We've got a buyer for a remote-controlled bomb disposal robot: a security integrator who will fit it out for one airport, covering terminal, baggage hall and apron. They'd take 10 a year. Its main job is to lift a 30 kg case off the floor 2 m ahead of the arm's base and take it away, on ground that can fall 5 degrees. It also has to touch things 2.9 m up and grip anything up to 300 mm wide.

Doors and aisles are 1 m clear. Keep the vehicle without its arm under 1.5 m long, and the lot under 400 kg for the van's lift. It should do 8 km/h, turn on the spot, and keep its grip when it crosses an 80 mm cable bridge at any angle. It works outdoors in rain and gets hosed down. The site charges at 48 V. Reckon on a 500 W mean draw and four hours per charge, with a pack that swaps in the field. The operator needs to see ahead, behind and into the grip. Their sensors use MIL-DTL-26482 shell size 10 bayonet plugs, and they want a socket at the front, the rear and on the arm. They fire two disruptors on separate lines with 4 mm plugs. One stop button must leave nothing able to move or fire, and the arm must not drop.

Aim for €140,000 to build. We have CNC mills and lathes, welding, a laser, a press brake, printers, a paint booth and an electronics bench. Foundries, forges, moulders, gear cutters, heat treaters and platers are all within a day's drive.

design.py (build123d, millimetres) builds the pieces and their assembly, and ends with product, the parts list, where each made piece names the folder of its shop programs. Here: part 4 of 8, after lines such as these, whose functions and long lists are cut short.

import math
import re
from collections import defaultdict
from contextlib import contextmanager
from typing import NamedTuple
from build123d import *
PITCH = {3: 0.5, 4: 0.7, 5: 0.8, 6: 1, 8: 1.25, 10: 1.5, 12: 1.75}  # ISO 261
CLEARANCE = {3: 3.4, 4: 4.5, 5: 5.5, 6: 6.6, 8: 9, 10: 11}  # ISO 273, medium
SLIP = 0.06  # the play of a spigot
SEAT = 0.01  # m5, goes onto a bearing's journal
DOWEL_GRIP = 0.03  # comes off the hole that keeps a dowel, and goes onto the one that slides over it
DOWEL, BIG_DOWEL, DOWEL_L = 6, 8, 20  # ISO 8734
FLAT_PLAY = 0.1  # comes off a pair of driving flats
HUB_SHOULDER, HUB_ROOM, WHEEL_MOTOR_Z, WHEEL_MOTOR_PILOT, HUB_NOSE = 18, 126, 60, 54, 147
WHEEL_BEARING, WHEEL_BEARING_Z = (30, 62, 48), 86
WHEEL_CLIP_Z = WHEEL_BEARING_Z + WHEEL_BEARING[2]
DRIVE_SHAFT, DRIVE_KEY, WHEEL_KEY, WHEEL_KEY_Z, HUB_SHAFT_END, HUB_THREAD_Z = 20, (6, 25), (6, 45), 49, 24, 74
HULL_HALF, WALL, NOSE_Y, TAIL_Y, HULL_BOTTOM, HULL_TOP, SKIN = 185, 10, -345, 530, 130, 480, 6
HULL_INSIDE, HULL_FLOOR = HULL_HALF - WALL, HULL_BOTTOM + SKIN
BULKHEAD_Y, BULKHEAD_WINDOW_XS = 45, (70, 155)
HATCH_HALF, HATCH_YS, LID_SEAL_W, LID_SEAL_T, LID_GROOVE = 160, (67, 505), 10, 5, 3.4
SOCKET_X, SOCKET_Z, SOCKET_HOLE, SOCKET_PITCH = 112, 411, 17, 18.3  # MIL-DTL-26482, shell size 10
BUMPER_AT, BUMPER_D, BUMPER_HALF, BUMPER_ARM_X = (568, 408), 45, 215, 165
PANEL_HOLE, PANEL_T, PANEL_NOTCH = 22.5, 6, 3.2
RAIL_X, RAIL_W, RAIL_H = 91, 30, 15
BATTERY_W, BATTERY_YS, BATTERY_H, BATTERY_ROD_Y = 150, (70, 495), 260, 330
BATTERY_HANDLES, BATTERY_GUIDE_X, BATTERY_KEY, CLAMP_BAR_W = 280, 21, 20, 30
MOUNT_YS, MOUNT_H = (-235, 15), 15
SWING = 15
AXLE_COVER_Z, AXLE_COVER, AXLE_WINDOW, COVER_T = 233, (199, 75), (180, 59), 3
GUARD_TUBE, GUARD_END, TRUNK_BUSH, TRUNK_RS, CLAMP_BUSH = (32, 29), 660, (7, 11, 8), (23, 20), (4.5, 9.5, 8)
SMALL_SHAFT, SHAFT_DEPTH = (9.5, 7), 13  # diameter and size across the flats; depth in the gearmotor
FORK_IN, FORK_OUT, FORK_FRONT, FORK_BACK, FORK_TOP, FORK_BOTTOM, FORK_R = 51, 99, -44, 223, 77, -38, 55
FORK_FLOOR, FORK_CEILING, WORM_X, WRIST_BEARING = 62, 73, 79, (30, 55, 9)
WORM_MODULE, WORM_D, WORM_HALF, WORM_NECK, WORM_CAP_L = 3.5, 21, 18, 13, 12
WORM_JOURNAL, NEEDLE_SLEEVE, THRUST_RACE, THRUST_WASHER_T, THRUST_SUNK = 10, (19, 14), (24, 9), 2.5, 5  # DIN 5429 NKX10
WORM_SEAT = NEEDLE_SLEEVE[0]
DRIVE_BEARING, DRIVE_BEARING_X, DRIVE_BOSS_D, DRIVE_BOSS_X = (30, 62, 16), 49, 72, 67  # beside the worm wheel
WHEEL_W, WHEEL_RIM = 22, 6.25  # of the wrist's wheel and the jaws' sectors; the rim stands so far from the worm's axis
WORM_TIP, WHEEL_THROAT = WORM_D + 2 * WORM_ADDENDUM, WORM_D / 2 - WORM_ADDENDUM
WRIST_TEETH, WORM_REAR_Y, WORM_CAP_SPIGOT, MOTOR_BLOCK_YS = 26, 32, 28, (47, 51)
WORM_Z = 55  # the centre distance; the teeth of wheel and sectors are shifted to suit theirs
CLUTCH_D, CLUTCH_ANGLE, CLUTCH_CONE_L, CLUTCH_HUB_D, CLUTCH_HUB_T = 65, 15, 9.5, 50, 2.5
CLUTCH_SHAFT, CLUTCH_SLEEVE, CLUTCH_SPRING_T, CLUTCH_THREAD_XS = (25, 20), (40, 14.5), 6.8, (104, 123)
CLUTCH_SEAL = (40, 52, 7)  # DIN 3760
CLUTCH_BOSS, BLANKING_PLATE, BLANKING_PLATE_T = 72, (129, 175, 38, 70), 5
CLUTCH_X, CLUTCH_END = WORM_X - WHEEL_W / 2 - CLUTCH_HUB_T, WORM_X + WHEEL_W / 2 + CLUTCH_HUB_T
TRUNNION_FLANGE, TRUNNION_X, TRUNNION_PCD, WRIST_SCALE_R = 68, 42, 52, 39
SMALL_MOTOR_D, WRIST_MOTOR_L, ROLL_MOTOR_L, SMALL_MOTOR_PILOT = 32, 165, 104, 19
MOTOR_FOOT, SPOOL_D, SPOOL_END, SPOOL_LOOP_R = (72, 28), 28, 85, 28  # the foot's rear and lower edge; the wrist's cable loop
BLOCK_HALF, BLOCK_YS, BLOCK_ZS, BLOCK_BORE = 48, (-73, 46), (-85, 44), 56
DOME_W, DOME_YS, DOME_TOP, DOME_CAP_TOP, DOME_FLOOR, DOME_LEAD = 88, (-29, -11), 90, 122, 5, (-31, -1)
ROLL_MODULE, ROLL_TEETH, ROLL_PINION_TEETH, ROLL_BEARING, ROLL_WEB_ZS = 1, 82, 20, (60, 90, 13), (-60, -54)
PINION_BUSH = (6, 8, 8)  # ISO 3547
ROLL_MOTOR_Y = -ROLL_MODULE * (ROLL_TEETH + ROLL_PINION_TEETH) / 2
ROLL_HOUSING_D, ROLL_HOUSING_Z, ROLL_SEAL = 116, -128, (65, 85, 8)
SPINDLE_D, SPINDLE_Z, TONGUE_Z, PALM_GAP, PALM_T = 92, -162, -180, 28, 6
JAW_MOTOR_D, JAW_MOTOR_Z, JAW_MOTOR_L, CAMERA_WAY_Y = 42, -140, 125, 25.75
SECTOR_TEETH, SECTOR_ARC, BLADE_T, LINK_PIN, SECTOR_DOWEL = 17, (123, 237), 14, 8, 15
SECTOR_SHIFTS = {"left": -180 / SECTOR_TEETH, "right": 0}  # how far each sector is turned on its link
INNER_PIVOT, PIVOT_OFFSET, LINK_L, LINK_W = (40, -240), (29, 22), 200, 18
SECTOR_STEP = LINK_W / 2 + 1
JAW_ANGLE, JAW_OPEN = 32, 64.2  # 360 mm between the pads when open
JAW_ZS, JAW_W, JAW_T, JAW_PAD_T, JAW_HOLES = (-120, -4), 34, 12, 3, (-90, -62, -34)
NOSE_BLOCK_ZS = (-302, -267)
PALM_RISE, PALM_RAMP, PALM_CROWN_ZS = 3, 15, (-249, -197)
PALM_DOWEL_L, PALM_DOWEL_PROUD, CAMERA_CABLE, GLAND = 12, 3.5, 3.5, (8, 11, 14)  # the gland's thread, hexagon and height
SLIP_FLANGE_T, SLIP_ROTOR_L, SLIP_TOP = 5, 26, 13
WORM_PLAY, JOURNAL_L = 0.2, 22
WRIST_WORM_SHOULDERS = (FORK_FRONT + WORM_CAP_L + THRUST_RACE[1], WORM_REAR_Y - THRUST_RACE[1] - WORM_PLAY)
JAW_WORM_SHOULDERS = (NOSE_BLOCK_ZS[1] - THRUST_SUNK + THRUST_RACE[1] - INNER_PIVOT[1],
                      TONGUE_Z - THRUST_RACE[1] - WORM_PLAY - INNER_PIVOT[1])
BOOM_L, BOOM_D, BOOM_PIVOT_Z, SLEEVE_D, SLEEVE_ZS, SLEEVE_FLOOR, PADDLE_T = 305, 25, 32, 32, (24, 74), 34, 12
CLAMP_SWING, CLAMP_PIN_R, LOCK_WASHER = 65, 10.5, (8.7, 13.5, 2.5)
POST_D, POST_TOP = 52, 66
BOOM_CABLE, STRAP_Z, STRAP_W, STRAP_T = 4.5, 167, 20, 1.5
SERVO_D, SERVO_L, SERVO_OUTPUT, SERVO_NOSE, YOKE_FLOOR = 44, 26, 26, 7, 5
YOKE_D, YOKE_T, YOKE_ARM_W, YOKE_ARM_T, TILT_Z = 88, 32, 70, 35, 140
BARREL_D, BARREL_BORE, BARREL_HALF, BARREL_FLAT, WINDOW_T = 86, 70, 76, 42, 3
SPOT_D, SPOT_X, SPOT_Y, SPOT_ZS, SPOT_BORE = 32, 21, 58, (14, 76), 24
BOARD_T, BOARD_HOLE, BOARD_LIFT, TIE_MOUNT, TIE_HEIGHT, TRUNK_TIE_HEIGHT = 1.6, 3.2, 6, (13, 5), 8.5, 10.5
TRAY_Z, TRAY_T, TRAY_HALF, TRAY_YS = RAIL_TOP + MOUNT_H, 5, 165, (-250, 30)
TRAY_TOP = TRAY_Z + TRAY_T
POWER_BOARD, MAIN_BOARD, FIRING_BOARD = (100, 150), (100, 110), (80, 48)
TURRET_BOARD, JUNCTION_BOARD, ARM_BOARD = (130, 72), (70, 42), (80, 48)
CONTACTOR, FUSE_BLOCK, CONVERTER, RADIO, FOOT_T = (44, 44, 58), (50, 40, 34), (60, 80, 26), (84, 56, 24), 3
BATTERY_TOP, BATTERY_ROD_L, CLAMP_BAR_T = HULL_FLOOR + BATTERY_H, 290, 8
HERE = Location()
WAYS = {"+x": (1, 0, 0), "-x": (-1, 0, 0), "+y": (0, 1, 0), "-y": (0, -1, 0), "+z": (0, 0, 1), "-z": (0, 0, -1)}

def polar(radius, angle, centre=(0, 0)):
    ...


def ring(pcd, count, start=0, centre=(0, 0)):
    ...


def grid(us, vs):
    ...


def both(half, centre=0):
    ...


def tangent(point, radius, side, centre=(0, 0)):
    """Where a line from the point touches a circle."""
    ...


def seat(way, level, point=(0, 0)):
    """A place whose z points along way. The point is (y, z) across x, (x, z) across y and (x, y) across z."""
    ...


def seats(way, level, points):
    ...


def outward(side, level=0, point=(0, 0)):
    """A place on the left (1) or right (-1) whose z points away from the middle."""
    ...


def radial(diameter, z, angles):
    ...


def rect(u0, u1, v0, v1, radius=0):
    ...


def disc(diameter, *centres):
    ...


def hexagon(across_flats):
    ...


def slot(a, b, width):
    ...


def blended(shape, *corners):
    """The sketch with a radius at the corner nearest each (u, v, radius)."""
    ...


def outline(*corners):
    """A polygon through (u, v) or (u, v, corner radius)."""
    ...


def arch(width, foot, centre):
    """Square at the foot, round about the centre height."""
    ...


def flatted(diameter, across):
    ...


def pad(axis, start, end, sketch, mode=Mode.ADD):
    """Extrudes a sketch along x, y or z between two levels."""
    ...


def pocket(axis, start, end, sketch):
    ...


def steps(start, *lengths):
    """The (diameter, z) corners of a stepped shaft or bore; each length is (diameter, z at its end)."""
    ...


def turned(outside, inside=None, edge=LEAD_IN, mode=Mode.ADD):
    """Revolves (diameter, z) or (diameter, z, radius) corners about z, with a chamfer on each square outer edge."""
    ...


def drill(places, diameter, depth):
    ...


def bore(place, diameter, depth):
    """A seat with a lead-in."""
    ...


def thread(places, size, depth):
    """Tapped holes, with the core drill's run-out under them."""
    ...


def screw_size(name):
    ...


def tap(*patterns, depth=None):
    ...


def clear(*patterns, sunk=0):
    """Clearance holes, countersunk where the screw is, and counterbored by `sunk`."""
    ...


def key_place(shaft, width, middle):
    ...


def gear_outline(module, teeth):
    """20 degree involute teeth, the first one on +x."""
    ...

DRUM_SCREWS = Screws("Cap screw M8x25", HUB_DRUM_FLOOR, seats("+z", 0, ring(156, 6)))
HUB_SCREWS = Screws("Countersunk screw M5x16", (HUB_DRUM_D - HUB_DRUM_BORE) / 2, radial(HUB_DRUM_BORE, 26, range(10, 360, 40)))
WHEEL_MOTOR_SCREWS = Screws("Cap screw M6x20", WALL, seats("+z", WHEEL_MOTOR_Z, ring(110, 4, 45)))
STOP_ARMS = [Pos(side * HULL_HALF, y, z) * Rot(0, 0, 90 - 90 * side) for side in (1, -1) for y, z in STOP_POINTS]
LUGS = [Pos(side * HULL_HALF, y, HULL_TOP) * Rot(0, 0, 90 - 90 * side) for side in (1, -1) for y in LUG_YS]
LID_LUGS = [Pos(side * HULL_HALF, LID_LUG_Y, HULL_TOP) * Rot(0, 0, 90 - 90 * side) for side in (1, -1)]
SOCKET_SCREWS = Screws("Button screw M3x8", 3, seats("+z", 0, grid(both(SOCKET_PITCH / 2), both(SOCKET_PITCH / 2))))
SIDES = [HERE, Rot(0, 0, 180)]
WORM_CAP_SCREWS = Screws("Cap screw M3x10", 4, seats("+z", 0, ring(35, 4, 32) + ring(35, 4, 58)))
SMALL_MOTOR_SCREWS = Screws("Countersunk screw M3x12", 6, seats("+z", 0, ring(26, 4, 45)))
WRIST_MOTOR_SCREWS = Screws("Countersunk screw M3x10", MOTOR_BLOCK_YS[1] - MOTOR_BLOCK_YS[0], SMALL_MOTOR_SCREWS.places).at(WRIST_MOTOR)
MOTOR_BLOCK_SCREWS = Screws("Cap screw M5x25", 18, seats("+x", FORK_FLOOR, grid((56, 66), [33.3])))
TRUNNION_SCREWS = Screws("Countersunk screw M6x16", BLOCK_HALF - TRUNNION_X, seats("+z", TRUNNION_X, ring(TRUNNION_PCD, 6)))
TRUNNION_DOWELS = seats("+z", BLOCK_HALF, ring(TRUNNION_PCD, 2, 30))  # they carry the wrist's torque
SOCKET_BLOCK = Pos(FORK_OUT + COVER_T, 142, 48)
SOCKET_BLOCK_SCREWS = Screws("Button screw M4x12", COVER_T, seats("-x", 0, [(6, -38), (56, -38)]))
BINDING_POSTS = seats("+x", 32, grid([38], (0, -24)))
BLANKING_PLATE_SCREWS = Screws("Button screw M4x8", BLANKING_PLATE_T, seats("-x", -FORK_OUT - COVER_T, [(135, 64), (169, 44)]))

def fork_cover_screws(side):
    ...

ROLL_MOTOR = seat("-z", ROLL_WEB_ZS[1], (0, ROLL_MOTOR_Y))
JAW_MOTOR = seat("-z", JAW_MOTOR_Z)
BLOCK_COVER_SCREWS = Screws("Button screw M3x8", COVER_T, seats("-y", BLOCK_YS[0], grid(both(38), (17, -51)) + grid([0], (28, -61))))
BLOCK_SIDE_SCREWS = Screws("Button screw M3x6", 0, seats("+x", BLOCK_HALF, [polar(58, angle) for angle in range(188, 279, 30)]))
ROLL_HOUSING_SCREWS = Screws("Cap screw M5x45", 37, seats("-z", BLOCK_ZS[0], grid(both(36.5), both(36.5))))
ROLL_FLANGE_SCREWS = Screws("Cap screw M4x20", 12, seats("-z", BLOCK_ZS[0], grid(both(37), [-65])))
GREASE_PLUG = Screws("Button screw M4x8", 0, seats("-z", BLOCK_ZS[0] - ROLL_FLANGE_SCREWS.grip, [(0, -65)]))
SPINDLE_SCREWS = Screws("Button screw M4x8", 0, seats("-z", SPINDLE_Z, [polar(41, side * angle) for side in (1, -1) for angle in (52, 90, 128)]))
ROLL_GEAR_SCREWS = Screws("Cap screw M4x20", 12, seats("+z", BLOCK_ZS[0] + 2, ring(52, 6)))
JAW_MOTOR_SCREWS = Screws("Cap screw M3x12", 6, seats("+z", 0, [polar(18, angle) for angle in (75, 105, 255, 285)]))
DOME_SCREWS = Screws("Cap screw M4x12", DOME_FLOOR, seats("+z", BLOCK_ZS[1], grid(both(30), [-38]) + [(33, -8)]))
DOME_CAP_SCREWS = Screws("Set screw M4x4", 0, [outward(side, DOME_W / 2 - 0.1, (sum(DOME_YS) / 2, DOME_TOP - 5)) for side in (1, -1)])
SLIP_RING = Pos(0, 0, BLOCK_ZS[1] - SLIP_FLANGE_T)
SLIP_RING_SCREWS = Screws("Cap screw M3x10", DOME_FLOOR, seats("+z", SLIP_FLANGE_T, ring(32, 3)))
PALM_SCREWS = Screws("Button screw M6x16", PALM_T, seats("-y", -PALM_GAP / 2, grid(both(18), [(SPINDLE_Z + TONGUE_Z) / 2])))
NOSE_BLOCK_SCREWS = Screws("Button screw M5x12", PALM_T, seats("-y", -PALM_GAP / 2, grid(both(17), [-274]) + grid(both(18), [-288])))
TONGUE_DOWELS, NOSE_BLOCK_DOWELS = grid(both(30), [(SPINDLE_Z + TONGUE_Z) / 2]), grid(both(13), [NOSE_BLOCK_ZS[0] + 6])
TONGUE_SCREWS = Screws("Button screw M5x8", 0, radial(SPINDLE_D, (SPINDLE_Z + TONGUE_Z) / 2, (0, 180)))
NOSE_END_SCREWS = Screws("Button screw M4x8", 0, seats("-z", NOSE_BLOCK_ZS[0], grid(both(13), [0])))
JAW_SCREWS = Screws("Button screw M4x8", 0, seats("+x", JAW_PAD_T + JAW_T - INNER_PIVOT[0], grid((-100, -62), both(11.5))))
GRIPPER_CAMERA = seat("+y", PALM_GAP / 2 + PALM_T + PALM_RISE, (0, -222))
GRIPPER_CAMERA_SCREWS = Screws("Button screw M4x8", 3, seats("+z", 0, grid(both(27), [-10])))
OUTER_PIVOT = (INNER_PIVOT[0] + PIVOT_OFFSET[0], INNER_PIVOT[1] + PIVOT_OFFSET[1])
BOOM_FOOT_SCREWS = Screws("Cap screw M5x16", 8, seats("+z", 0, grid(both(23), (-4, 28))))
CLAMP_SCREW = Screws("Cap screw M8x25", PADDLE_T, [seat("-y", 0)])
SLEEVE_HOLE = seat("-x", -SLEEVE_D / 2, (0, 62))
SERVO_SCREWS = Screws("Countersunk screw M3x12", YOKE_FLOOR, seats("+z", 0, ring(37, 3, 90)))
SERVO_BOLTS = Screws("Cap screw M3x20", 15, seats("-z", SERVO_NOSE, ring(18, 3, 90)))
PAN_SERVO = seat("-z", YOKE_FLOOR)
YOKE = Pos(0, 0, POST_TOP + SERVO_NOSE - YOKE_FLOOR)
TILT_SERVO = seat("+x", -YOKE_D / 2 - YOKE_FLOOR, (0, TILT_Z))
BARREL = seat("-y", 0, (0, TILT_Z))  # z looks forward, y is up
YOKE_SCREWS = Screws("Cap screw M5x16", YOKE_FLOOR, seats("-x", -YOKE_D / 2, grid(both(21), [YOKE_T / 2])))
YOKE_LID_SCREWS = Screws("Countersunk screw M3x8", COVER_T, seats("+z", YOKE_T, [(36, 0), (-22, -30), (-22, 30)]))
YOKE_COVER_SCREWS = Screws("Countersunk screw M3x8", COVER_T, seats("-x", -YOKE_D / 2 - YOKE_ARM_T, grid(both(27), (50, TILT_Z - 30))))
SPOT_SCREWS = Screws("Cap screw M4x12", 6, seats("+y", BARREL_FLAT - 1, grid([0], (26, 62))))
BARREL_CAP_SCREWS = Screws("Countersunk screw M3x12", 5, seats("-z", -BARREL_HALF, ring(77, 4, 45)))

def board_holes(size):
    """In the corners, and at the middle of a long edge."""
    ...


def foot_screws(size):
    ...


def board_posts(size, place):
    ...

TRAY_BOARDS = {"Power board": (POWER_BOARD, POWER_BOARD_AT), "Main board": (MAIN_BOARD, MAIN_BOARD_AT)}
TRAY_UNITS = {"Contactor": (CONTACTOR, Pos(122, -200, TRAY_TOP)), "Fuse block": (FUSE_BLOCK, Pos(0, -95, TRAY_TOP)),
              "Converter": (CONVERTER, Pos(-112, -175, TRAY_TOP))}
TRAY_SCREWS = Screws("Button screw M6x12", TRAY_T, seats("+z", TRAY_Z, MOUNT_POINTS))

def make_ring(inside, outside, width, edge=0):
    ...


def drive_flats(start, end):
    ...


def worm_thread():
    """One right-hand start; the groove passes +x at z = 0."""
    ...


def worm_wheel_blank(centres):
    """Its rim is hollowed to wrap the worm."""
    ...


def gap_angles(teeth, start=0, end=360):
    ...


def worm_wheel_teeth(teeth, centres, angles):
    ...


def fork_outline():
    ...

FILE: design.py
def make_drive_cheek_cover():
    """Its boss holds the lip seal that runs on the clutch sleeve."""
    face, boss = FORK_OUT + COVER_T, FORK_OUT + CLUTCH_SEAL[2]
    with BuildPart() as part:
        pad("x", FORK_OUT, face, fork_outline())
        pad("x", face, boss, disc(CLUTCH_BOSS))
        pad("x", face, face + 2, rect(54, 98, 50, 66, 3))
        pocket("x", face - 1, face, rect(58, 96, 14, 28, 4.5))
        bore(outward(1, boss), *CLUTCH_SEAL[1:])
        drill([SOCKET_BLOCK * seat("+x", 0, (32, -26))], 24, COVER_T)
        clear(fork_cover_screws(1), SOCKET_BLOCK_SCREWS.at(SOCKET_BLOCK))
    return part.part


def make_cable_cheek_cover():
    with BuildPart() as part:
        pad("x", -FORK_OUT - COVER_T, -FORK_OUT, fork_outline())
        clear(fork_cover_screws(-1))
        tap(BLANKING_PLATE_SCREWS)
    return part.part


def make_blanking_plate():
    """On the place for a second socket block."""
    face = -FORK_OUT - COVER_T
    with BuildPart() as part:
        pad("x", face - BLANKING_PLATE_T, face, rect(*BLANKING_PLATE, 3))
        clear(BLANKING_PLATE_SCREWS)
    return part.part


def make_socket_block():
    with BuildPart() as part:
        pad("x", 0, 32, outline((0, -44), (62, -44, 5), (62, 17, 10), (0, 17)))
        pocket("x", 0, 28, rect(11, 52, -40, 12, 6.5))
        pocket("z", 14.5, 17, rect(7, 25, 24, 50, 3.5))
        drill([seat("-y", 0, (16, 0))], SOCKET_HOLE, 20)
        drill(BINDING_POSTS, 8, 4)
        tap(SOCKET_SCREWS.at(seat("-y", 0, (16, 0))), SOCKET_BLOCK_SCREWS)
    return part.part


def make_socket_cap():
    with BuildPart() as part:
        turned(steps(6, (21, 12), (27, 26)), edge=1)
        pocket("z", 6, 12, disc(15))
    return part.part


def worm_journals(shoulders):
    """Hardened and ground: the needles run on them."""
    return (shoulders[0] - JOURNAL_L, shoulders[0]), (shoulders[1], shoulders[1] + JOURNAL_L)


def worm_shaft(shoulders, end):
    (start, low), (high, top) = worm_journals(shoulders)
    with BuildPart() as part:
        turned(steps(start, (WORM_JOURNAL, low), (WORM_NECK, -WORM_HALF), (WORM_TIP, WORM_HALF),
                     (WORM_NECK, high), (WORM_JOURNAL, top), (SMALL_SHAFT[0], end)), edge=0.3)
        worm_thread()
        drive_flats(end - SHAFT_DEPTH - 3, end)
    return part.part


def make_wrist_worm():
    return worm_shaft(WRIST_WORM_SHOULDERS, MOTOR_BLOCK_YS[1] + SHAFT_DEPTH)


def make_worm_bearing():
    """Its sleeve runs along z, from the face that takes the thrust."""
    start, end = THRUST_WASHER_T - THRUST_RACE[1], NEEDLE_SLEEVE[1]
    with BuildPart() as part:
        turned(steps(start, (THRUST_RACE[0], 0), (WORM_SEAT - SLIP / 2, end)), steps(start, (WORM_JOURNAL + 0.02, end)), edge=0)
    return part.part


def make_worm_cap():
    start, top = -WORM_CAP_L, WORM_CAP_SCREWS.grip
    with BuildPart() as part:
        turned(steps(start, (WORM_CAP_SPIGOT - SLIP, 0), (42, top)), steps(start, (WORM_SEAT, start + NEEDLE_SLEEVE[1] + 0.5), (0, top)),
               edge=0.3)
        clear(WORM_CAP_SCREWS)
    return part.part


def clutch_taper(depth):
    return CLUTCH_D - 2 * depth * math.tan(math.radians(CLUTCH_ANGLE))


def make_wrist_worm_wheel(blank=False):
    """Gripped between the two cones of the overload clutch. Greased and run in, its nut is set on a torque lever to slip at 290 to 330 N m."""
    face, waist = WHEEL_W / 2, clutch_taper(WHEEL_W / 2 - 1)
    with BuildPart() as part:
        worm_wheel_blank(WORM_Z)
        turned([(CLUTCH_D, -face), (waist, -1), (waist, 1), (CLUTCH_D, face)], edge=0, mode=Mode.SUBTRACT)
        if not blank:
            worm_wheel_teeth(WRIST_TEETH, WORM_Z, gap_angles(WRIST_TEETH))
    return part.part


def make_motor_block():
    """An angle: the gearmotor's face goes on its plate, and its foot on the floor of the cheek."""
    step, half, (heel, sole) = FORK_FLOOR + MOTOR_BLOCK_SCREWS.grip, SMALL_MOTOR_D / 2, MOTOR_FOOT
    under = WORM_Z - half - 0.5
    with BuildPart() as part:
        pad("y", *MOTOR_BLOCK_YS, outline((FORK_FLOOR, sole), (step, sole), (step, under, 4.5), (WORM_X + half, under),
                                          (WORM_X + half, WORM_Z + half), (FORK_FLOOR, WORM_Z + half)))
        pocket("y", *MOTOR_BLOCK_YS, disc(SMALL_MOTOR_PILOT, (WORM_X, WORM_Z)))
        pad("y", MOTOR_BLOCK_YS[0], heel, rect(FORK_FLOOR, step, sole, under))
        clear(WRIST_MOTOR_SCREWS, MOTOR_BLOCK_SCREWS)
    return part.part


def make_small_gearmotor(length):
    with BuildPart() as part:
        turned(steps(-length, (SMALL_MOTOR_D, 0), (SMALL_MOTOR_PILOT - SLIP, 2)), edge=0.3)
        pocket("z", -20, 2, disc(14.1))
        tap(SMALL_MOTOR_SCREWS)
    return part.part


def make_drive_trunnion():
    end = CLUTCH_THREAD_XS[1]
    with BuildPart() as part:
        turned(steps(TRUNNION_X, (TRUNNION_FLANGE - SLIP, BLOCK_HALF), (37, DRIVE_BEARING_X), (DRIVE_BEARING[0] + SEAT, CLUTCH_X),
                     (CLUTCH_SHAFT[0], end)))
        for side in (1, -1):
            pocket("z", CLUTCH_X, end, rect(side * (CLUTCH_SHAFT[1] - FLAT_PLAY) / 2, side * CLUTCH_D, *both(CLUTCH_D)))
        drill(TRUNNION_DOWELS, DOWEL - DOWEL_GRIP, DOWEL_L)
        clear(TRUNNION_SCREWS)
    return part.part


def make_cable_trunnion():
    """Its end is the spool of the wrist's cable loop; the cable tie goes through the cross hole."""
    with BuildPart() as part:
        turned(steps(TRUNNION_X, (TRUNNION_FLANGE - SLIP, BLOCK_HALF), (35, FORK_IN - 0.2), (WRIST_BEARING[0] + SEAT, FORK_FLOOR - 1),
                     (SPOOL_D, SPOOL_END)), steps(TRUNNION_X, (22, SPOOL_END)))
        drill(radial(SPOOL_D, SPOOL_END - 12, [270]), 4.5, 5)
        clear(TRUNNION_SCREWS)
    return part.part


def make_clutch_cone():
    """The inner one's hub passes the shoulder of the cheek's bearing seat."""
    diameter, across = CLUTCH_SHAFT[0] + SLIP, CLUTCH_SHAFT[1]
    tip = CLUTCH_HUB_T + CLUTCH_CONE_L
    with BuildPart() as part:
        turned(steps(0, (CLUTCH_HUB_D, CLUTCH_HUB_T)) + [(CLUTCH_D, CLUTCH_HUB_T), (clutch_taper(CLUTCH_CONE_L), tip)])
        pocket("z", 0, tip, flatted(diameter, across) + rect(*both(across / 2), *both(11), 3.5))
    return part.part


def make_clutch_sleeve():
    with BuildPart() as part:
        turned(steps(0, CLUTCH_SLEEVE), steps(0, (CLUTCH_SHAFT[0] + 0.2, CLUTCH_SLEEVE[1])))
    return part.part


def make_clutch_disc_springs():
    return make_ring(25.4, 50, CLUTCH_SPRING_T)  # the pressed pair as one ring


def make_clutch_nut():
    with BuildPart() as part:
        turned(steps(0, (58, 9)), steps(0, (CLUTCH_SHAFT[0], 9)))
        pocket("z", 0, 9, disc(13, *ring(56, 6)))
    return part.part


# ======== Gripper

def block_outline():
    return rect(*both(BLOCK_HALF), *BLOCK_YS, 3)


def make_gripper_block():
    bottom, top = BLOCK_ZS
    with BuildPart() as part:
        pad("z", bottom, top, block_outline() - disc(BLOCK_BORE))
        pocket("z", bottom, ROLL_WEB_ZS[0], disc(86) + disc(36, (0, ROLL_MOTOR_Y)))
        drill([Pos(0, ROLL_MOTOR_Y, top)], SMALL_MOTOR_D + 2, top - ROLL_WEB_ZS[1])
        drill([Pos(0, ROLL_MOTOR_Y, top)], SMALL_MOTOR_PILOT, top - bottom)
        pocket("z", -10, top, slot((-30, 0), (-15, 0), 15))  # cable way
        pocket("y", BLOCK_YS[0], ROLL_MOTOR_Y, rect(*both(30), -50, 20, 10.5))  # service window
        for side in (1, -1):
            bore(outward(side, BLOCK_HALF), TRUNNION_FLANGE, BLOCK_HALF - TRUNNION_X)
            tap(TRUNNION_SCREWS.at(outward(side)))
        drill([outward(-1, TRUNNION_X)], 14, 14)
        drill([outward(1) * place for place in TRUNNION_DOWELS], DOWEL - DOWEL_GRIP, DOWEL_L + 2)
        tap(BLOCK_COVER_SCREWS, BLOCK_SIDE_SCREWS, ROLL_HOUSING_SCREWS, ROLL_FLANGE_SCREWS, DOME_SCREWS)
        clear(SMALL_MOTOR_SCREWS.at(ROLL_MOTOR))
    return part.part


def make_block_cover():
    with BuildPart() as part:
        pad("y", BLOCK_YS[0] - COVER_T, BLOCK_YS[0], rect(*both(43), -66, 34, 8))
        clear(BLOCK_COVER_SCREWS)
    return part.part


def dome_outline(inset=0):
    return slot(*grid([0], DOME_YS), DOME_W - 2 * inset)


def make_dome():
    floor = BLOCK_ZS[1] + DOME_FLOOR
    with BuildPart() as part:
        pad("z", BLOCK_ZS[1], DOME_TOP, dome_outline())
        pocket("z", floor, DOME_TOP, dome_outline(4))
        pocket("z", BLOCK_ZS[1], floor, disc(22.5) + disc(SMALL_MOTOR_D + 2, (0, ROLL_MOTOR_Y)) + disc(CLAMP_BUSH[1], DOME_LEAD))
        clear(DOME_SCREWS, SLIP_RING_SCREWS.at(SLIP_RING))
        thread([place * Pos(0, 0, 1) for place in DOME_CAP_SCREWS.places], 4, 6)
    return part.part


def make_dome_cap():
    with BuildPart() as part:
        pad("z", DOME_TOP, DOME_CAP_TOP, dome_outline(-1))
        pad("z", DOME_TOP - 9, DOME_TOP, dome_outline(4.1))
        pocket("z", DOME_TOP - 9, DOME_CAP_TOP - 4, dome_outline(7))
    return part.part


def make_slip_ring_stator():
    """Its flange passes the block's bore and lies under the dome, so it comes and goes with the roll unit."""
    with BuildPart() as part:
        turned(steps(-16, (22, 0), (40, SLIP_FLANGE_T), (22, SLIP_TOP)), edge=0)
        pocket("z", -16, 0, disc(10.1))
        tap(SLIP_RING_SCREWS)
    return part.part


def make_slip_ring_driver():
    top = SLIP_RING.position.Z - SLIP_ROTOR_L + 7 - JAW_MOTOR_Z - JAW_MOTOR_L
    with BuildPart() as part:
        turned(steps(-10, (JAW_MOTOR_D + 4, top)), steps(-10, (JAW_MOTOR_D + 0.2, 0), (JAW_MOTOR_D - 4, top - 7), (10.2, top)), edge=0)
        drill([seat("+y", JAW_MOTOR_D, (0, 14))], 22, JAW_MOTOR_D)
    return part.part


def make_roll_housing():
    top = BLOCK_ZS[0]
    half = FORK_IN - 1  # the flange passes the corners of the fork
    with BuildPart() as part:
        pad("z", top - 12, top, outline((-half, 0), (-half, BLOCK_YS[0], 14), (half, BLOCK_YS[0], 14),
                                        (half, 0)) + flatted(ROLL_HOUSING_D, 2 * half))
        pad("z", ROLL_HOUSING_Z, top - 12, disc(ROLL_HOUSING_D))
        drill([Pos(0, 0, top)], 82, top - ROLL_HOUSING_Z)
        bore(Pos(0, 0, top), *ROLL_BEARING[1:])
        bore(seat("-z", ROLL_HOUSING_Z), *ROLL_SEAL[1:])
        drill([Pos(0, ROLL_MOTOR_Y, top)], PINION_BUSH[1], PINION_BUSH[2] + 2)
        clear(ROLL_HOUSING_SCREWS, sunk=7)
        clear(ROLL_FLANGE_SCREWS)
        tap(GREASE_PLUG, depth=ROLL_FLANGE_SCREWS.grip)
    return part.part


def palm_dowels(points):
    """On both faces. Through the palm plates they put the worm's bearings in line, set the sectors' centres, and take the worm's thrust."""
    return [side * place for side in SIDES for place in seats("-y", -PALM_GAP / 2, points)]


def make_roll_spindle():
    top = BLOCK_ZS[0] + 1.8
    with BuildPart() as part:
        turned(steps(TONGUE_Z, (SPINDLE_D, ROLL_HOUSING_Z - 2), (ROLL_SEAL[0], BLOCK_ZS[0] - ROLL_BEARING[2]), (ROLL_BEARING[0], top)),
               steps(TONGUE_Z, (WORM_SEAT, JAW_MOTOR_Z), (JAW_MOTOR_D + 1, top)))
        for side in (1, -1):
            pocket("z", TONGUE_Z, SPINDLE_Z, rect(*both(SPINDLE_D), side * PALM_GAP / 2, side * SPINDLE_D))
        drill([Pos(0, CAMERA_WAY_Y, top)], 5.8, top - SPINDLE_Z)
        clear(JAW_MOTOR_SCREWS.at(JAW_MOTOR), sunk=JAW_MOTOR_Z - SPINDLE_Z)
        thread([seat("-z", SPINDLE_Z, (0, CAMERA_WAY_Y))], GLAND[0], 9)
        drill(palm_dowels(TONGUE_DOWELS), DOWEL - DOWEL_GRIP, PALM_DOWEL_L - 2)
        tap(ROLL_GEAR_SCREWS, SPINDLE_SCREWS, TONGUE_SCREWS)
        tap(PALM_SCREWS, depth=PALM_GAP)
    return part.part


def make_cable_gland():
    size, across_flats, height = GLAND
    with BuildPart() as part:
        turned(steps(-6, (size, 0)) + [(across_flats - 1, 0), (across_flats - 1, height, 2.5)], edge=0)
        for start, end in ((0, 3), (5, height - 3)):
            pad("z", start, end, hexagon(across_flats))
        pocket("z", -6, height, disc(CAMERA_CABLE))
    return part.part


def make_roll_gear():
    top = 2 + ROLL_GEAR_SCREWS.grip
    with BuildPart() as part:
        pad("z", 2, top, gear_outline(ROLL_MODULE, ROLL_TEETH))
        pad("z", 0, 2, disc(68))
        bore(seat("-z", 0), ROLL_BEARING[0] + SLIP, 2)
        pocket("z", 2, top, disc(JAW_MOTOR_D + 1) + disc(5.8, (0, CAMERA_WAY_Y)))
        clear(ROLL_GEAR_SCREWS.within(Pos(0, 0, BLOCK_ZS[0])))
    return part.part


def make_roll_pinion():
    motor = ROLL_WEB_ZS[1] - BLOCK_ZS[0] - 1
    with BuildPart() as part:
        pad("z", 0, 14, gear_outline(ROLL_MODULE, ROLL_PINION_TEETH))
        turned(steps(-PINION_BUSH[2], (PINION_BUSH[0], 12), (14, motor - 2), (SMALL_SHAFT[0], motor + SHAFT_DEPTH)), edge=0.3)
        drive_flats(motor - 2, motor + SHAFT_DEPTH)
    return part.part


def make_jaw_gearmotor():
    with BuildPart() as part:
        turned(steps(-JAW_MOTOR_L, (JAW_MOTOR_D, 0), (SMALL_MOTOR_PILOT - SLIP, 2)), edge=0.3)
        pocket("z", -20, 2, disc(14.1))
        tap(JAW_MOTOR_SCREWS)
    return part.part


def make_gripper_worm():
    return worm_shaft(JAW_WORM_SHOULDERS, JAW_MOTOR_Z + SHAFT_DEPTH - INNER_PIVOT[1])

def palm_plate(camera):
    left = [(SPINDLE_D / 2, SPINDLE_Z), (SPINDLE_D / 2 + 2, TONGUE_Z + 2, 7), (80, -210, 6), (80, -226, 6), (48, -252, 6), (36, -255, 7),
            (24, NOSE_BLOCK_ZS[0], 3)]
    inside, face, (low, high) = -PALM_GAP / 2, -PALM_GAP / 2 - PALM_T, PALM_CROWN_ZS
    section = outline((inside, SPINDLE_Z), (face, SPINDLE_Z), (face, high + PALM_RAMP), (face - PALM_RISE, high), (face - PALM_RISE, low),
                      (face, low - PALM_RAMP), (face, NOSE_BLOCK_ZS[0]), (inside, NOSE_BLOCK_ZS[0]))
    with BuildPart() as part:
        pad("y", face - PALM_RISE, inside, outline(*left, *[(-x, *rest) for x, *rest in left[::-1]]))
        pad("x", *both(SPINDLE_D), section, Mode.INTERSECT)
        drill(seats("+y", inside, TONGUE_DOWELS + NOSE_BLOCK_DOWELS), DOWEL + DOWEL_GRIP, PALM_DOWEL_PROUD + 1)
        drill(seats("+y", 0, [(side * x, z) for side in (1, -1) for x, z in (INNER_PIVOT, OUTER_PIVOT)]), LINK_PIN, PALM_GAP)
        clear(PALM_SCREWS, NOSE_BLOCK_SCREWS)
        if camera:
            pocket("y", face, inside, slot((0, SPINDLE_Z), (0, SPINDLE_Z - GLAND[2] + 4), 16))  # round the gland
            tap(GRIPPER_CAMERA_SCREWS.at(SIDES[1] * GRIPPER_CAMERA), depth=PALM_T + PALM_RISE)
    return part.part


def make_front_palm_plate():
    return palm_plate(False)


def make_rear_palm_plate():
    return palm_plate(True)


def make_palm_block():
    bottom, top = NOSE_BLOCK_ZS
    with BuildPart() as part:
        pad("y", *both(PALM_GAP / 2), outline((-23, bottom), (23, bottom), (27, top - 7), (19, top), (-19, top), (-27, top - 7)))
        pocket("z", top - THRUST_SUNK, top, rect(*both(THRUST_RACE[0] / 2 + 1), *both(PALM_GAP)))
        drill([Pos(0, 0, top - THRUST_SUNK)], WORM_SEAT, NEEDLE_SLEEVE[1] + 2)
        drill(palm_dowels(NOSE_BLOCK_DOWELS), DOWEL - DOWEL_GRIP, PALM_DOWEL_L - 2)
        tap(NOSE_BLOCK_SCREWS, depth=PALM_GAP)
        tap(NOSE_END_SCREWS, depth=9)
    return part.part


SECTOR_GAPS = gap_angles(SECTOR_TEETH, SECTOR_ARC[0] - 10, SECTOR_ARC[1] + 10)


def sector_blank():
    with BuildPart() as part:
        worm_wheel_blank(INNER_PIVOT[0])
    return part.part


def sector(shift, stepped=True, toothed=True):
    """The two sectors meet the worm half a tooth apart. The hub is stepped down to enter the fork of its link."""
    first, last = SECTOR_ARC
    with BuildPart() as part:
        add(sector_blank())
        pad("z", *both(WHEEL_W), outline(polar(50, first), polar(23, first - 10), (21, 0, 14), (21, -20, 9), (*polar(23, last + 10), 7),
                                         polar(50, last), (-70, 0)), Mode.INTERSECT)
        pocket("z", *both(WHEEL_W), disc(LINK_PIN, (0, 0), polar(SECTOR_DOWEL, JAW_ANGLE - 90 - shift)))
        if stepped:
            for side in (1, -1):
                pocket("z", side * BLADE_T / 2, side * WHEEL_W, rect(-SECTOR_STEP, 50, *both(50)))
        if toothed:
            worm_wheel_teeth(SECTOR_TEETH, INNER_PIVOT[0], SECTOR_GAPS)
    return part.part


def make_left_sector_gear():
    return sector(SECTOR_SHIFTS["left"])


def make_right_sector_gear():
    return sector(SECTOR_SHIFTS["right"])


def gripper_link(driven):
    """Forked at both ends; its z is the upper pivot and x runs along it."""
    gap = both(BLADE_T / 2 + 0.1)
    with BuildPart() as part:
        pad("z", *both(PALM_GAP / 2 - 0.2), slot((0, 0), (LINK_L, 0), LINK_W))
        pocket("y", *both(LINK_W), rect(-LINK_W, 36 if driven else 16, *gap, 5) + rect(LINK_L - 28, LINK_L + LINK_W, *gap, 5))
        pocket("z", *both(PALM_GAP), disc(LINK_PIN, (0, 0), (LINK_L, 0)))
        if driven:
            pocket("z", *both(PALM_GAP), disc(LINK_PIN - DOWEL_GRIP, (SECTOR_DOWEL, 0)))
    return part.part


def make_inner_link():
    return gripper_link(True)


def make_outer_link():
    return gripper_link(False)


def make_finger():
    face, (tip, root) = JAW_PAD_T - INNER_PIVOT[0], JAW_ZS
    heel, back = (face + JAW_T, tip), 10
    web = outline((face, tip), heel, tangent(heel, back, 1, PIVOT_OFFSET), tangent((-16, root), back, -1, PIVOT_OFFSET),
                  (-16, root + 4, 12), (face, root))
    with BuildPart() as part:
        pad("z", *both(BLADE_T / 2), web + disc(2 * back, PIVOT_OFFSET))
        pad("z", *both(JAW_W / 2), rect(face, face + JAW_T, tip, root))
        pocket("z", *both(JAW_W), disc(LINK_PIN, (0, 0), PIVOT_OFFSET))
        pocket("z", *both(JAW_W), disc(4.5, (-16, -32), (-18, -68)))  # for the whiskers and tool holders
        thread(seats("-x", face, grid(JAW_HOLES, [0])), 4, 8)  # for jaw inserts
        tap(JAW_SCREWS, depth=JAW_T)
    return part.part


def make_jaw_pad():
    with BuildPart() as part:
        pad("x", 0, JAW_PAD_T, rect(*JAW_ZS, *both(JAW_W / 2), 2) - disc(7, *grid(JAW_HOLES, [0])))
    return part.part


def pivot_pin(grip):
    """With a groove for a DIN 6799 clip."""
    with BuildPart() as part:
        turned(steps(-grip - 3, (LINK_PIN - 0.04, 0), (12, 2)), edge=0.4)
        pocket("z", -grip - 1, -grip - 0.2, disc(2 * LINK_PIN) - disc(6))
    return part.part


def make_palm_pin():
    return pivot_pin(PALM_GAP + 2 * (PALM_T + PALM_RISE))


def make_link_pin():
    return pivot_pin(PALM_GAP - 0.4)


def make_pin_clip():
    with BuildPart() as part:
        pad("z", 0, 0.7, disc(12) - disc(6) - rect(0, 7, *both(2.6)))
    return part.part


def make_gripper_camera():
    with BuildPart() as part:
        pad("z", 0, GRIPPER_CAMERA_SCREWS.grip, rect(*both(33), -17, -3, 3))
        pad("y", -17, 34, outline((-21, 0), (21, 0), (21, 34), (13, 42), (-13, 42), (-21, 34)))
        pocket("y", 31, 34, disc(22, (0, 22)))
        clear(GRIPPER_CAMERA_SCREWS)
    return part.part


# ======== Camera boom and head

def clamp_slot(middle):
    """The stop pin of a boom sleeve runs in it."""
    ends = [polar(CLAMP_PIN_R, middle + swing) for swing in both(CLAMP_SWING - 1)]
    with BuildSketch() as sketch:
        SlotArc(Edge.make_three_point_arc(ends[0], polar(CLAMP_PIN_R, middle), ends[1]), DOWEL + 0.4)
    return sketch.sketch


def make_boom_foot():
    with BuildPart() as part:
        pad("z", 0, BOOM_FOOT_SCREWS.grip, rect(*both(29), -PADDLE_T, 35, 3))
        pad("z", 0, BOOM_PIVOT_Z + SLEEVE_D / 2, rect(*both(SLEEVE_D / 2), -PADDLE_T, 0))
        pocket("y", -PADDLE_T, 0, clamp_slot(90).moved(Pos(0, BOOM_PIVOT_Z)))
        clear(BOOM_FOOT_SCREWS, CLAMP_SCREW.at(Pos(0, 0, BOOM_PIVOT_Z)))
    return part.part


def make_boom_sleeve():
    end, (shoulder, top) = -SLEEVE_D / 2, SLEEVE_ZS
    with BuildPart() as part:
        turned(steps(end, (SLEEVE_D, top)), steps(end, (0, SLEEVE_FLOOR), (BOOM_D + 0.1, top)))
        pocket("z", end, shoulder, rect(*both(SLEEVE_D), -SLEEVE_D, 0))
        drill([seat("-y", 0, (0, CLAMP_PIN_R))], DOWEL - DOWEL_GRIP, SLEEVE_D)
        tap(CLAMP_SCREW, depth=SLEEVE_D)
        thread([SLEEVE_HOLE], 4, 6)
    return part.part


def make_boom_tube():
    with BuildPart() as part:
        pad("z", SLEEVE_FLOOR, BOOM_L - SLEEVE_FLOOR, disc(BOOM_D) - disc(BOOM_D - 4))
    return part.part


def make_cable_strap():
    """Round the boom and the cable that runs beside it."""
    def loop(gap):
        tube, cable, centre = BOOM_D / 2 + gap, BOOM_CABLE / 2 + gap, (-(BOOM_D + BOOM_CABLE) / 2, 0)
        lean = math.degrees(math.acos((tube - cable) / centre[0]))
        return disc(2 * tube) + disc(2 * cable, centre) + outline(polar(tube, lean), polar(cable, lean, centre),
                                                                  polar(cable, -lean, centre), polar(tube, -lean))

    with BuildPart() as part:
        pad("z", *both(STRAP_W / 2), loop(STRAP_T) - loop(0))
    return part.part


def make_clamp_lever():
    with BuildPart() as part:
        turned(steps(-25, (8, 0), (13, 8), (18, 28)))
        pad("y", *both(5), outline((0, 16), (62, 32), (66, 32), (66, 39), (60, 39), (0, 26)))
    return part.part


def make_pan_post():
    with BuildPart() as part:
        pad("z", -SLEEVE_D / 2, SLEEVE_ZS[0], rect(*both(SLEEVE_D / 2), -PADDLE_T, 0))
        pad("z", SLEEVE_ZS[0], POST_TOP, disc(POST_D))
        pocket("z", POST_TOP - 26, POST_TOP, slot((0, 0), (0, POST_D), 8) + slot((0, 19), (0, POST_D), 18))  # cable way
        pocket("y", -PADDLE_T, 0, clamp_slot(270))
        clear(CLAMP_SCREW)
        tap(SERVO_BOLTS.at(YOKE * PAN_SERVO))
    return part.part


def make_camera_servo():
    with BuildPart() as part:
        turned(steps(-SERVO_L, (SERVO_D, 0)), steps(-SERVO_L, (SERVO_OUTPUT + SLIP, 0)))
        tap(SERVO_SCREWS)
    return part.part


def make_camera_servo_output():
    with BuildPart() as part:
        turned(steps(-SERVO_L, (SERVO_OUTPUT, SERVO_NOSE)))
        clear(SERVO_BOLTS, sunk=SERVO_L)
    return part.part


def yoke_base_outline():
    return blended(disc(YOKE_D) + rect(-YOKE_D / 2, 0, *both(YOKE_ARM_W / 2)), *[(-27, y, 12) for y in both(YOKE_ARM_W / 2)])


def make_yoke_base():
    with BuildPart() as part:
        pad("z", 0, YOKE_T, yoke_base_outline() - disc(SERVO_OUTPUT + 1))
        pocket("z", YOKE_FLOOR, YOKE_T, disc(SERVO_D + 10) + rect(-YOKE_D, 0, *both(11)))
        clear(SERVO_SCREWS.at(PAN_SERVO))
        tap(YOKE_SCREWS, YOKE_LID_SCREWS)
    return part.part


def make_yoke_lid():
    with BuildPart() as part:
        pad("z", YOKE_T, YOKE_T + COVER_T, yoke_base_outline())
        clear(YOKE_LID_SCREWS)
    return part.part


def make_yoke_arm():
    inner = -YOKE_D / 2
    with BuildPart() as part:
        pad("x", inner - YOKE_ARM_T, inner, arch(YOKE_ARM_W, 0, TILT_Z) - disc(SERVO_OUTPUT + 1, (0, TILT_Z)) - disc(20, (0, YOKE_T / 2 + 2)))
        pocket("x", inner - YOKE_ARM_T, inner - YOKE_FLOOR,
               rect(*both(19), 20, TILT_Z) + rect(*both(30), 5, 36, 7) + disc(SERVO_D + 10, (0, TILT_Z)))
        clear(SERVO_SCREWS.at(TILT_SERVO), YOKE_SCREWS)
        tap(YOKE_COVER_SCREWS)
    return part.part


def make_yoke_cover():
    face = -YOKE_D / 2 - YOKE_ARM_T
    with BuildPart() as part:
        pad("x", face - COVER_T, face, arch(YOKE_ARM_W, 0, TILT_Z))
        clear(YOKE_COVER_SCREWS)
    return part.part


def make_camera_barrel():
    with BuildPart() as part:
        turned(steps(-BARREL_HALF, (BARREL_D, BARREL_HALF)),
               steps(-BARREL_HALF, (BARREL_BORE, BARREL_HALF - 10), (BARREL_BORE + 6, BARREL_HALF)), edge=1)
        pocket("x", -BARREL_FLAT, -BARREL_D, rect(*both(BARREL_D), *both(18)))
        pocket("y", BARREL_FLAT - 1, BARREL_D, rect(*both(BARREL_D), SPOT_ZS[0] - 1, BARREL_HALF))
        drill([seat("-x", -BARREL_FLAT)], 9, 12)
        drill([seat("+y", BARREL_FLAT - 1, (0, 44))], 9, 12)
        tap(SERVO_BOLTS.at(TILT_SERVO).within(BARREL), SPOT_SCREWS, depth=12)
        tap(BARREL_CAP_SCREWS)
    return part.part


def make_barrel_cap():
    back = -BARREL_HALF - BARREL_CAP_SCREWS.grip
    with BuildPart() as part:
        turned(steps(back, (BARREL_D, -BARREL_HALF), (BARREL_BORE - 0.1, 14 - BARREL_HALF)),
               steps(back, (0, -BARREL_HALF), (44, 14 - BARREL_HALF)))
        clear(BARREL_CAP_SCREWS)
    return part.part


def make_zoom_camera():
    with BuildPart() as part:
        turned(steps(0, (43.9, 50), (34, 122), (42, 140)))
        pocket("z", 136, 140, disc(32))
    return part.part


def make_lamp_pod():
    foot, centres = BARREL_FLAT - 1, grid(both(SPOT_X), [SPOT_Y])
    body = outline((-SPOT_X - SPOT_D / 2, SPOT_Y), (-SPOT_X - SPOT_D / 2, foot, 14), (SPOT_X + SPOT_D / 2, foot, 14),
                   (SPOT_X + SPOT_D / 2, SPOT_Y)) + disc(SPOT_D, *centres)
    with BuildPart() as part:
        pad("z", *SPOT_ZS, body - disc(2 * SPOT_X - SPOT_D, (0, SPOT_Y)))
        drill(seats("+z", SPOT_ZS[1], centres), SPOT_BORE, 50)
        pocket("y", foot, foot + 14, slot((-SPOT_X + 5, 44), (SPOT_X - 5, 44), 12))  # cable way into both lamps
        clear(SPOT_SCREWS, sunk=12)
    return part.part


def make_spot_lamp():
    with BuildPart() as part:
        turned([(SPOT_BORE - 0.1, -12), (SPOT_BORE - 0.1, -2), (18, -2), (18, 1, 2.5)], edge=0)
    return part.part


# ======== Electrics

def bare_board(size):
    with BuildPart() as part:
        pad("z", 0, BOARD_T, rect(*both(size[0] / 2), *both(size[1] / 2)) - disc(BOARD_HOLE, *board_holes(size)))
    return part.part


def make_power_board():
    return bare_board(POWER_BOARD)


def make_main_board():
    return bare_board(MAIN_BOARD)


def make_firing_board():
    return bare_board(FIRING_BOARD)


def make_turret_board():
    return bare_board(TURRET_BOARD)


def make_junction_board():
    return bare_board(JUNCTION_BOARD)


def make_arm_board():
    return bare_board(ARM_BOARD)


def make_electronics_tray():
    with BuildPart() as part:
        pad("z", TRAY_Z, TRAY_TOP, rect(*both(TRAY_HALF), *TRAY_YS, 10))
        thread([post for board in TRAY_BOARDS.values() for post in board_posts(*board)], 3, TRAY_T)
        tap(*[foot_screws(size).at(place) for size, place in TRAY_UNITS.values()])
        clear(TRAY_SCREWS)
    return part.part


def make_tray_mount():
    with BuildPart() as part:
        turned(steps(-12, (6, 0), (20, MOUNT_H)), edge=0)
        drill([Pos(0, 0, MOUNT_H)], 6, 8)
    return part.part


def make_cased_unit(size):
    width, length, height = size
    with BuildPart() as part:
        pad("z", 0, FOOT_T, rect(*both(width / 2 + 12), *both(length / 2), 3))
        pad("z", 0, height, rect(*both(width / 2), *both(length / 2 - 0.5), 3))
        clear(foot_screws(size))
    return part.part


def make_battery():
    """Its handles lie evenly about its centre of mass. The notch takes the feet of the guides, so it seats one way round only."""
    front = BATTERY_YS[0]
    with BuildPart() as part:
        pad("z", HULL_FLOOR, BATTERY_TOP, rect(*both(BATTERY_W / 2), *BATTERY_YS, 6))
        for y in both(BATTERY_HANDLES / 2, sum(BATTERY_YS) / 2):
            pad("y", *both(10, y), rect(*both(60), BATTERY_TOP - 10, BATTERY_TOP + 40, 8)
                - rect(*both(48), BATTERY_TOP - 10, BATTERY_TOP + 28, 5))
        for y in both(CLAMP_BAR_W / 2 + 3.3, BATTERY_ROD_Y):  # the clamp bar lies between two ribs
            pad("z", BATTERY_TOP, BATTERY_TOP + CLAMP_BAR_T, rect(*both(60), *both(3, y)))
        pocket("y", front, front + BATTERY_KEY + 2, rect(*both(BATTERY_GUIDE_X + 15), HULL_FLOOR, HULL_FLOOR + BATTERY_KEY + 2))
    return part.part


def make_battery_guide():
    """Flush with the lip of the hatch, so that the battery can't catch under it."""
    back, toe = BULKHEAD_Y + WALL, BATTERY_YS[0] + BATTERY_KEY
    with BuildPart() as part:
        pad("x", *both(WALL / 2), outline((back, HULL_FLOOR), (toe, HULL_FLOOR), (toe, HULL_FLOOR + BATTERY_KEY, 5),
                                          (HATCH_YS[0] + 1, HULL_FLOOR + BATTERY_KEY, 2), (HATCH_YS[0] + 1, HULL_TOP - SKIN),
                                          (back, HULL_TOP - SKIN)))
    return part.part


def make_battery_rod():
    with BuildPart() as part:
        turned([(6.8, -BATTERY_ROD_L), (8, 0.6 - BATTERY_ROD_L), (8, 0)], edge=0)
    return part.part


def make_battery_clamp_bar():
    with BuildPart() as part:
        pad("z", 0, CLAMP_BAR_T, rect(*both(RAIL_X + 16), *both(CLAMP_BAR_W / 2), 5) - disc(CLEARANCE[8], *grid(both(RAIL_X), [0])))
    return part.part


def make_wing_nut():
    with BuildPart() as part:
        turned([(16, 0), (12.8, 10.4)], edge=0)
        wing = [(7, 3.6), (15.2, 9.6), (20, 18.4), (13.6, 20.8), (5, 10)]
        pad("y", *both(1.6), outline(*wing, *[(-x, z) for x, z in wing[::-1]]))
        pocket("z", 0, 20, disc(8))
    return part.part


def panel_body():
    """The neck and contact block of a 22 mm panel device, IEC 60947-5-1."""
    turned(steps(-WALL - 40, (19, -WALL - 10), (22, 0), (38, 6)), edge=0)
    pad("z", -3, 0, rect(*both(PANEL_NOTCH / 2 - 0.2), 0, 12.5))


def make_stop_button():
    with BuildPart() as part:
        panel_body()
        turned(steps(6, (20, 16)) + [(40, 16), (40, 28, 7)], edge=0)
    return part.part


def make_isolator():
    with BuildPart() as part:
        panel_body()
        pad("z", 6, 26, slot((0, -14), (0, 14), 10))
    return part.part


def make_arming_switch():
    with BuildPart() as part:
        panel_body()
        turned(steps(6, (24, 16)), edge=0)
        pocket("z", 8, 16, rect(*both(1.2), *both(4.5)))
    return part.part


def make_charging_socket():
    with BuildPart() as part:
        panel_body()
        turned([(30, 6), (30, 22, 3)], edge=0)
    return part.part


def make_tie_mount():
    size, height = TIE_MOUNT
    with BuildPart() as part:
        pad("z", 0, 1.5, rect(*both(size / 2), *both(size / 2)))
        pad("y", *both(2), rect(*both(4.5), 0, height) - rect(*both(2.5), 1.5, height - 1.5))
    return part.part


# ======== Fitting: each copy gets its place, its body and its step of the order
# Screws go in with medium thread lock, which also seals the tapped holes that run through a wall.
# Deck, hood, covers, caps and flanges that have no gasket are bedded on non-setting sealant, which is no piece here
# Gears, chains, pins, bushes and the lead screw are greased.

places, bodies, joins, joints, order = defaultdict(list), defaultdict(list), [], [], []
benches = [order]


class Link(NamedTuple):
    """A body, and the frame in which its copies are placed."""
    body: str
    frame: Location

    def at(self, place):
        return Link(self.body, self.frame * place)

    def point(self, *point):
        return [round(value, 4) for value in (self.frame * Pos(*point)).position]

    def way(self, way):
        return [round(value, 6) for value in (self.frame * Pos(*WAYS.get(way, way))).position - self.frame.position]

    def add(self, piece, *spots):
        copies = []
        for spot in spots or [HERE]:
            places[piece].append(self.frame * spot)
            copies.append(f"{piece}-{len(places[piece])}")
        bodies[self.body] += copies
        return copies

    def step(self, copies, way, travel=60, **more):
        benches[-1].append({"put": copies, **({"from": self.way(way), "travel": travel} if way else {}), **more})
        return copies

    def put(self, piece, way, *spots, travel=60, **more):
        return self.step(self.add(piece, *spots), way, travel, **more)

    def screw(self, *patterns, **way_in):
        for screws in patterns:
            rows = defaultdict(list)
            for place in screws.places:
                rows[tuple(self.at(place).way("+z"))] += self.add(screws.name, place * Pos(0, 0, screws.grip))
            for way, copies in rows.items():
                straight = {} if "path" in way_in else {"from": way, "travel": screw_size(screws.name)[1] + 2}
                benches[-1].append({"put": copies, **straight, **way_in})

    def joint(self, name, place=HERE, kind="hinge", body=None, **more):
        """A joint along the z of that place; gives the moving link, in this link's frame."""
        axis = self.at(place)
        joints.append({"name": name, "type": kind, "on": self.body, "moves": body or name,
                       "at": axis.point(0, 0, 0), "axis": axis.way("+z"), **more})
        return Link(body or name, self.frame)

    @contextmanager
    def group(self, name, way, travel=100, **more):
        """What is fitted inside is built aside, and then put on as one."""
        benches.append([])
        yield
        built = benches.pop()
        benches[-1].append({"group": name, "steps": built})
        self.step(["@" + name], way, travel, **more)


def join(how, copies, *others):
    joins.extend([copy, other, how] for copy in copies for group in others for other in group)
    return copies


def fit_bearing(name, housing, shaft, place, way, travel=40):
    outer, inner = housing.add(name + " outer ring", place), Link(shaft.body, housing.frame).add(name + " inner ring", place)
    housing.step(outer + inner, way, travel)
    return outer, inner


def female(size, start, end, pitch=None):
    return {"male": False, "d": size, "pitch": pitch or PITCH[size], "from": [0, 0, start], "to": [0, 0, end]}


def male(size, start, end, pitch=None):
    return {**female(size, start, end, pitch), "male": True}


def tapped_for(screws):
    """The tapped holes of a bought unit."""
    return [{**female(screw_size(screws.name)[0], 0, 0), "from": list(place.position),
             "to": list((place * Pos(0, 0, -screws.depth)).position)}
            for place in screws.places]


SWINGING = {"range": [-SWING, SWING], "holds_by": "load"}  # the ground under the wheels sets it


def weld_hull(hull):
    floor = hull.put("Hull floor", None, Pos(0, 0, HULL_BOTTOM))
    rails = join("weld", hull.put("Floor rail", "+z", *[Pos(x, 0, HULL_FLOOR) for x in both(RAIL_X)]), floor)  # MIG, as all seams
    left = join("weld", hull.put("Hull side", "+x"), floor)
    right = join("weld", hull.put("Right hull side", "-x"), floor)
    bulkhead = join("weld", hull.put("Bulkhead", "+z", travel=350), left, right, rails)
    join("weld", hull.put("Battery guide", "+y", *[Pos(x, 0, 0) for x in both(BATTERY_GUIDE_X)]), bulkhead, floor)
    join("weld", hull.put("Nose plate", "-y"), floor, left, right)
    tail = join("weld", hull.put("Tail plate", "+y"), floor, left, right)
    join("weld", hull.put("Hatch frame", "+z", Pos(0, 0, HULL_TOP)), left, right, bulkhead, tail)
    for side, way, lugs, arms in ((left, "+x", LUGS[:2] + LID_LUGS[:1], STOP_ARMS[:3]),
                                  (right, "-x", LUGS[2:] + LID_LUGS[1:], STOP_ARMS[3:])):
        join("weld", hull.put("Deck lug", way, *lugs) + hull.put("Stop arm", way, *arms), side)
    arms = join("weld", hull.put("Bumper arm", "+y", *[Pos(x, *BUMPER_AT) for x in both(BUMPER_ARM_X)]), tail)
    tube = join("weld", hull.put("Bumper tube", "+x", seat("+x", 0, BUMPER_AT), travel=460), arms)
    for way, x in zip(("-x", "+x"), both(BUMPER_HALF)):
        join("press", hull.put("Tube plug", way, seat(way, x, BUMPER_AT)), tube)


def fit_wheel_drive(carrier, name, drum=HERE):
    """Hub and gearmotor on the carrier's z."""
    wheel = carrier.joint(name)
    carrier.put("Hub drum", "+z", drum)
    carrier.screw(DRUM_SCREWS.at(drum))
    with carrier.group(name + " hub", "+z"):
        housing = carrier.put("Hub housing", None, drum)
        outer, inner = fit_bearing("Wheel bearing", carrier, wheel, Pos(0, 0, WHEEL_BEARING_Z), "+z", 70)
        join("press", outer, housing)
        join("snap", carrier.put("Hub circlip", "+z", Pos(0, 0, WHEEL_CLIP_Z)), housing)
        join("press", carrier.put("Hub seal", "+z", Pos(0, 0, HUB_NOSE - 8)), housing)
        shaft = join("press", wheel.put("Hub shaft", "+z", travel=120), inner)
        wheel.put("Hub nut", "-z", seat("-z", WHEEL_BEARING_Z), travel=80)
        key = key_place(DRIVE_SHAFT, WHEEL_KEY[0], WHEEL_KEY_Z)
        join("press", wheel.put("Key 6x45", None, key, path=[wheel.way((6, 0, 0)), wheel.way((0, 0, -70))]), shaft)
        carrier.step(carrier.add("Wheel gearmotor", drum) + wheel.add("Wheel gearmotor output"), "-z")
        carrier.screw(WHEEL_MOTOR_SCREWS.at(drum), travel=130)
    carrier.screw(HUB_SCREWS.at(drum))
    return wheel
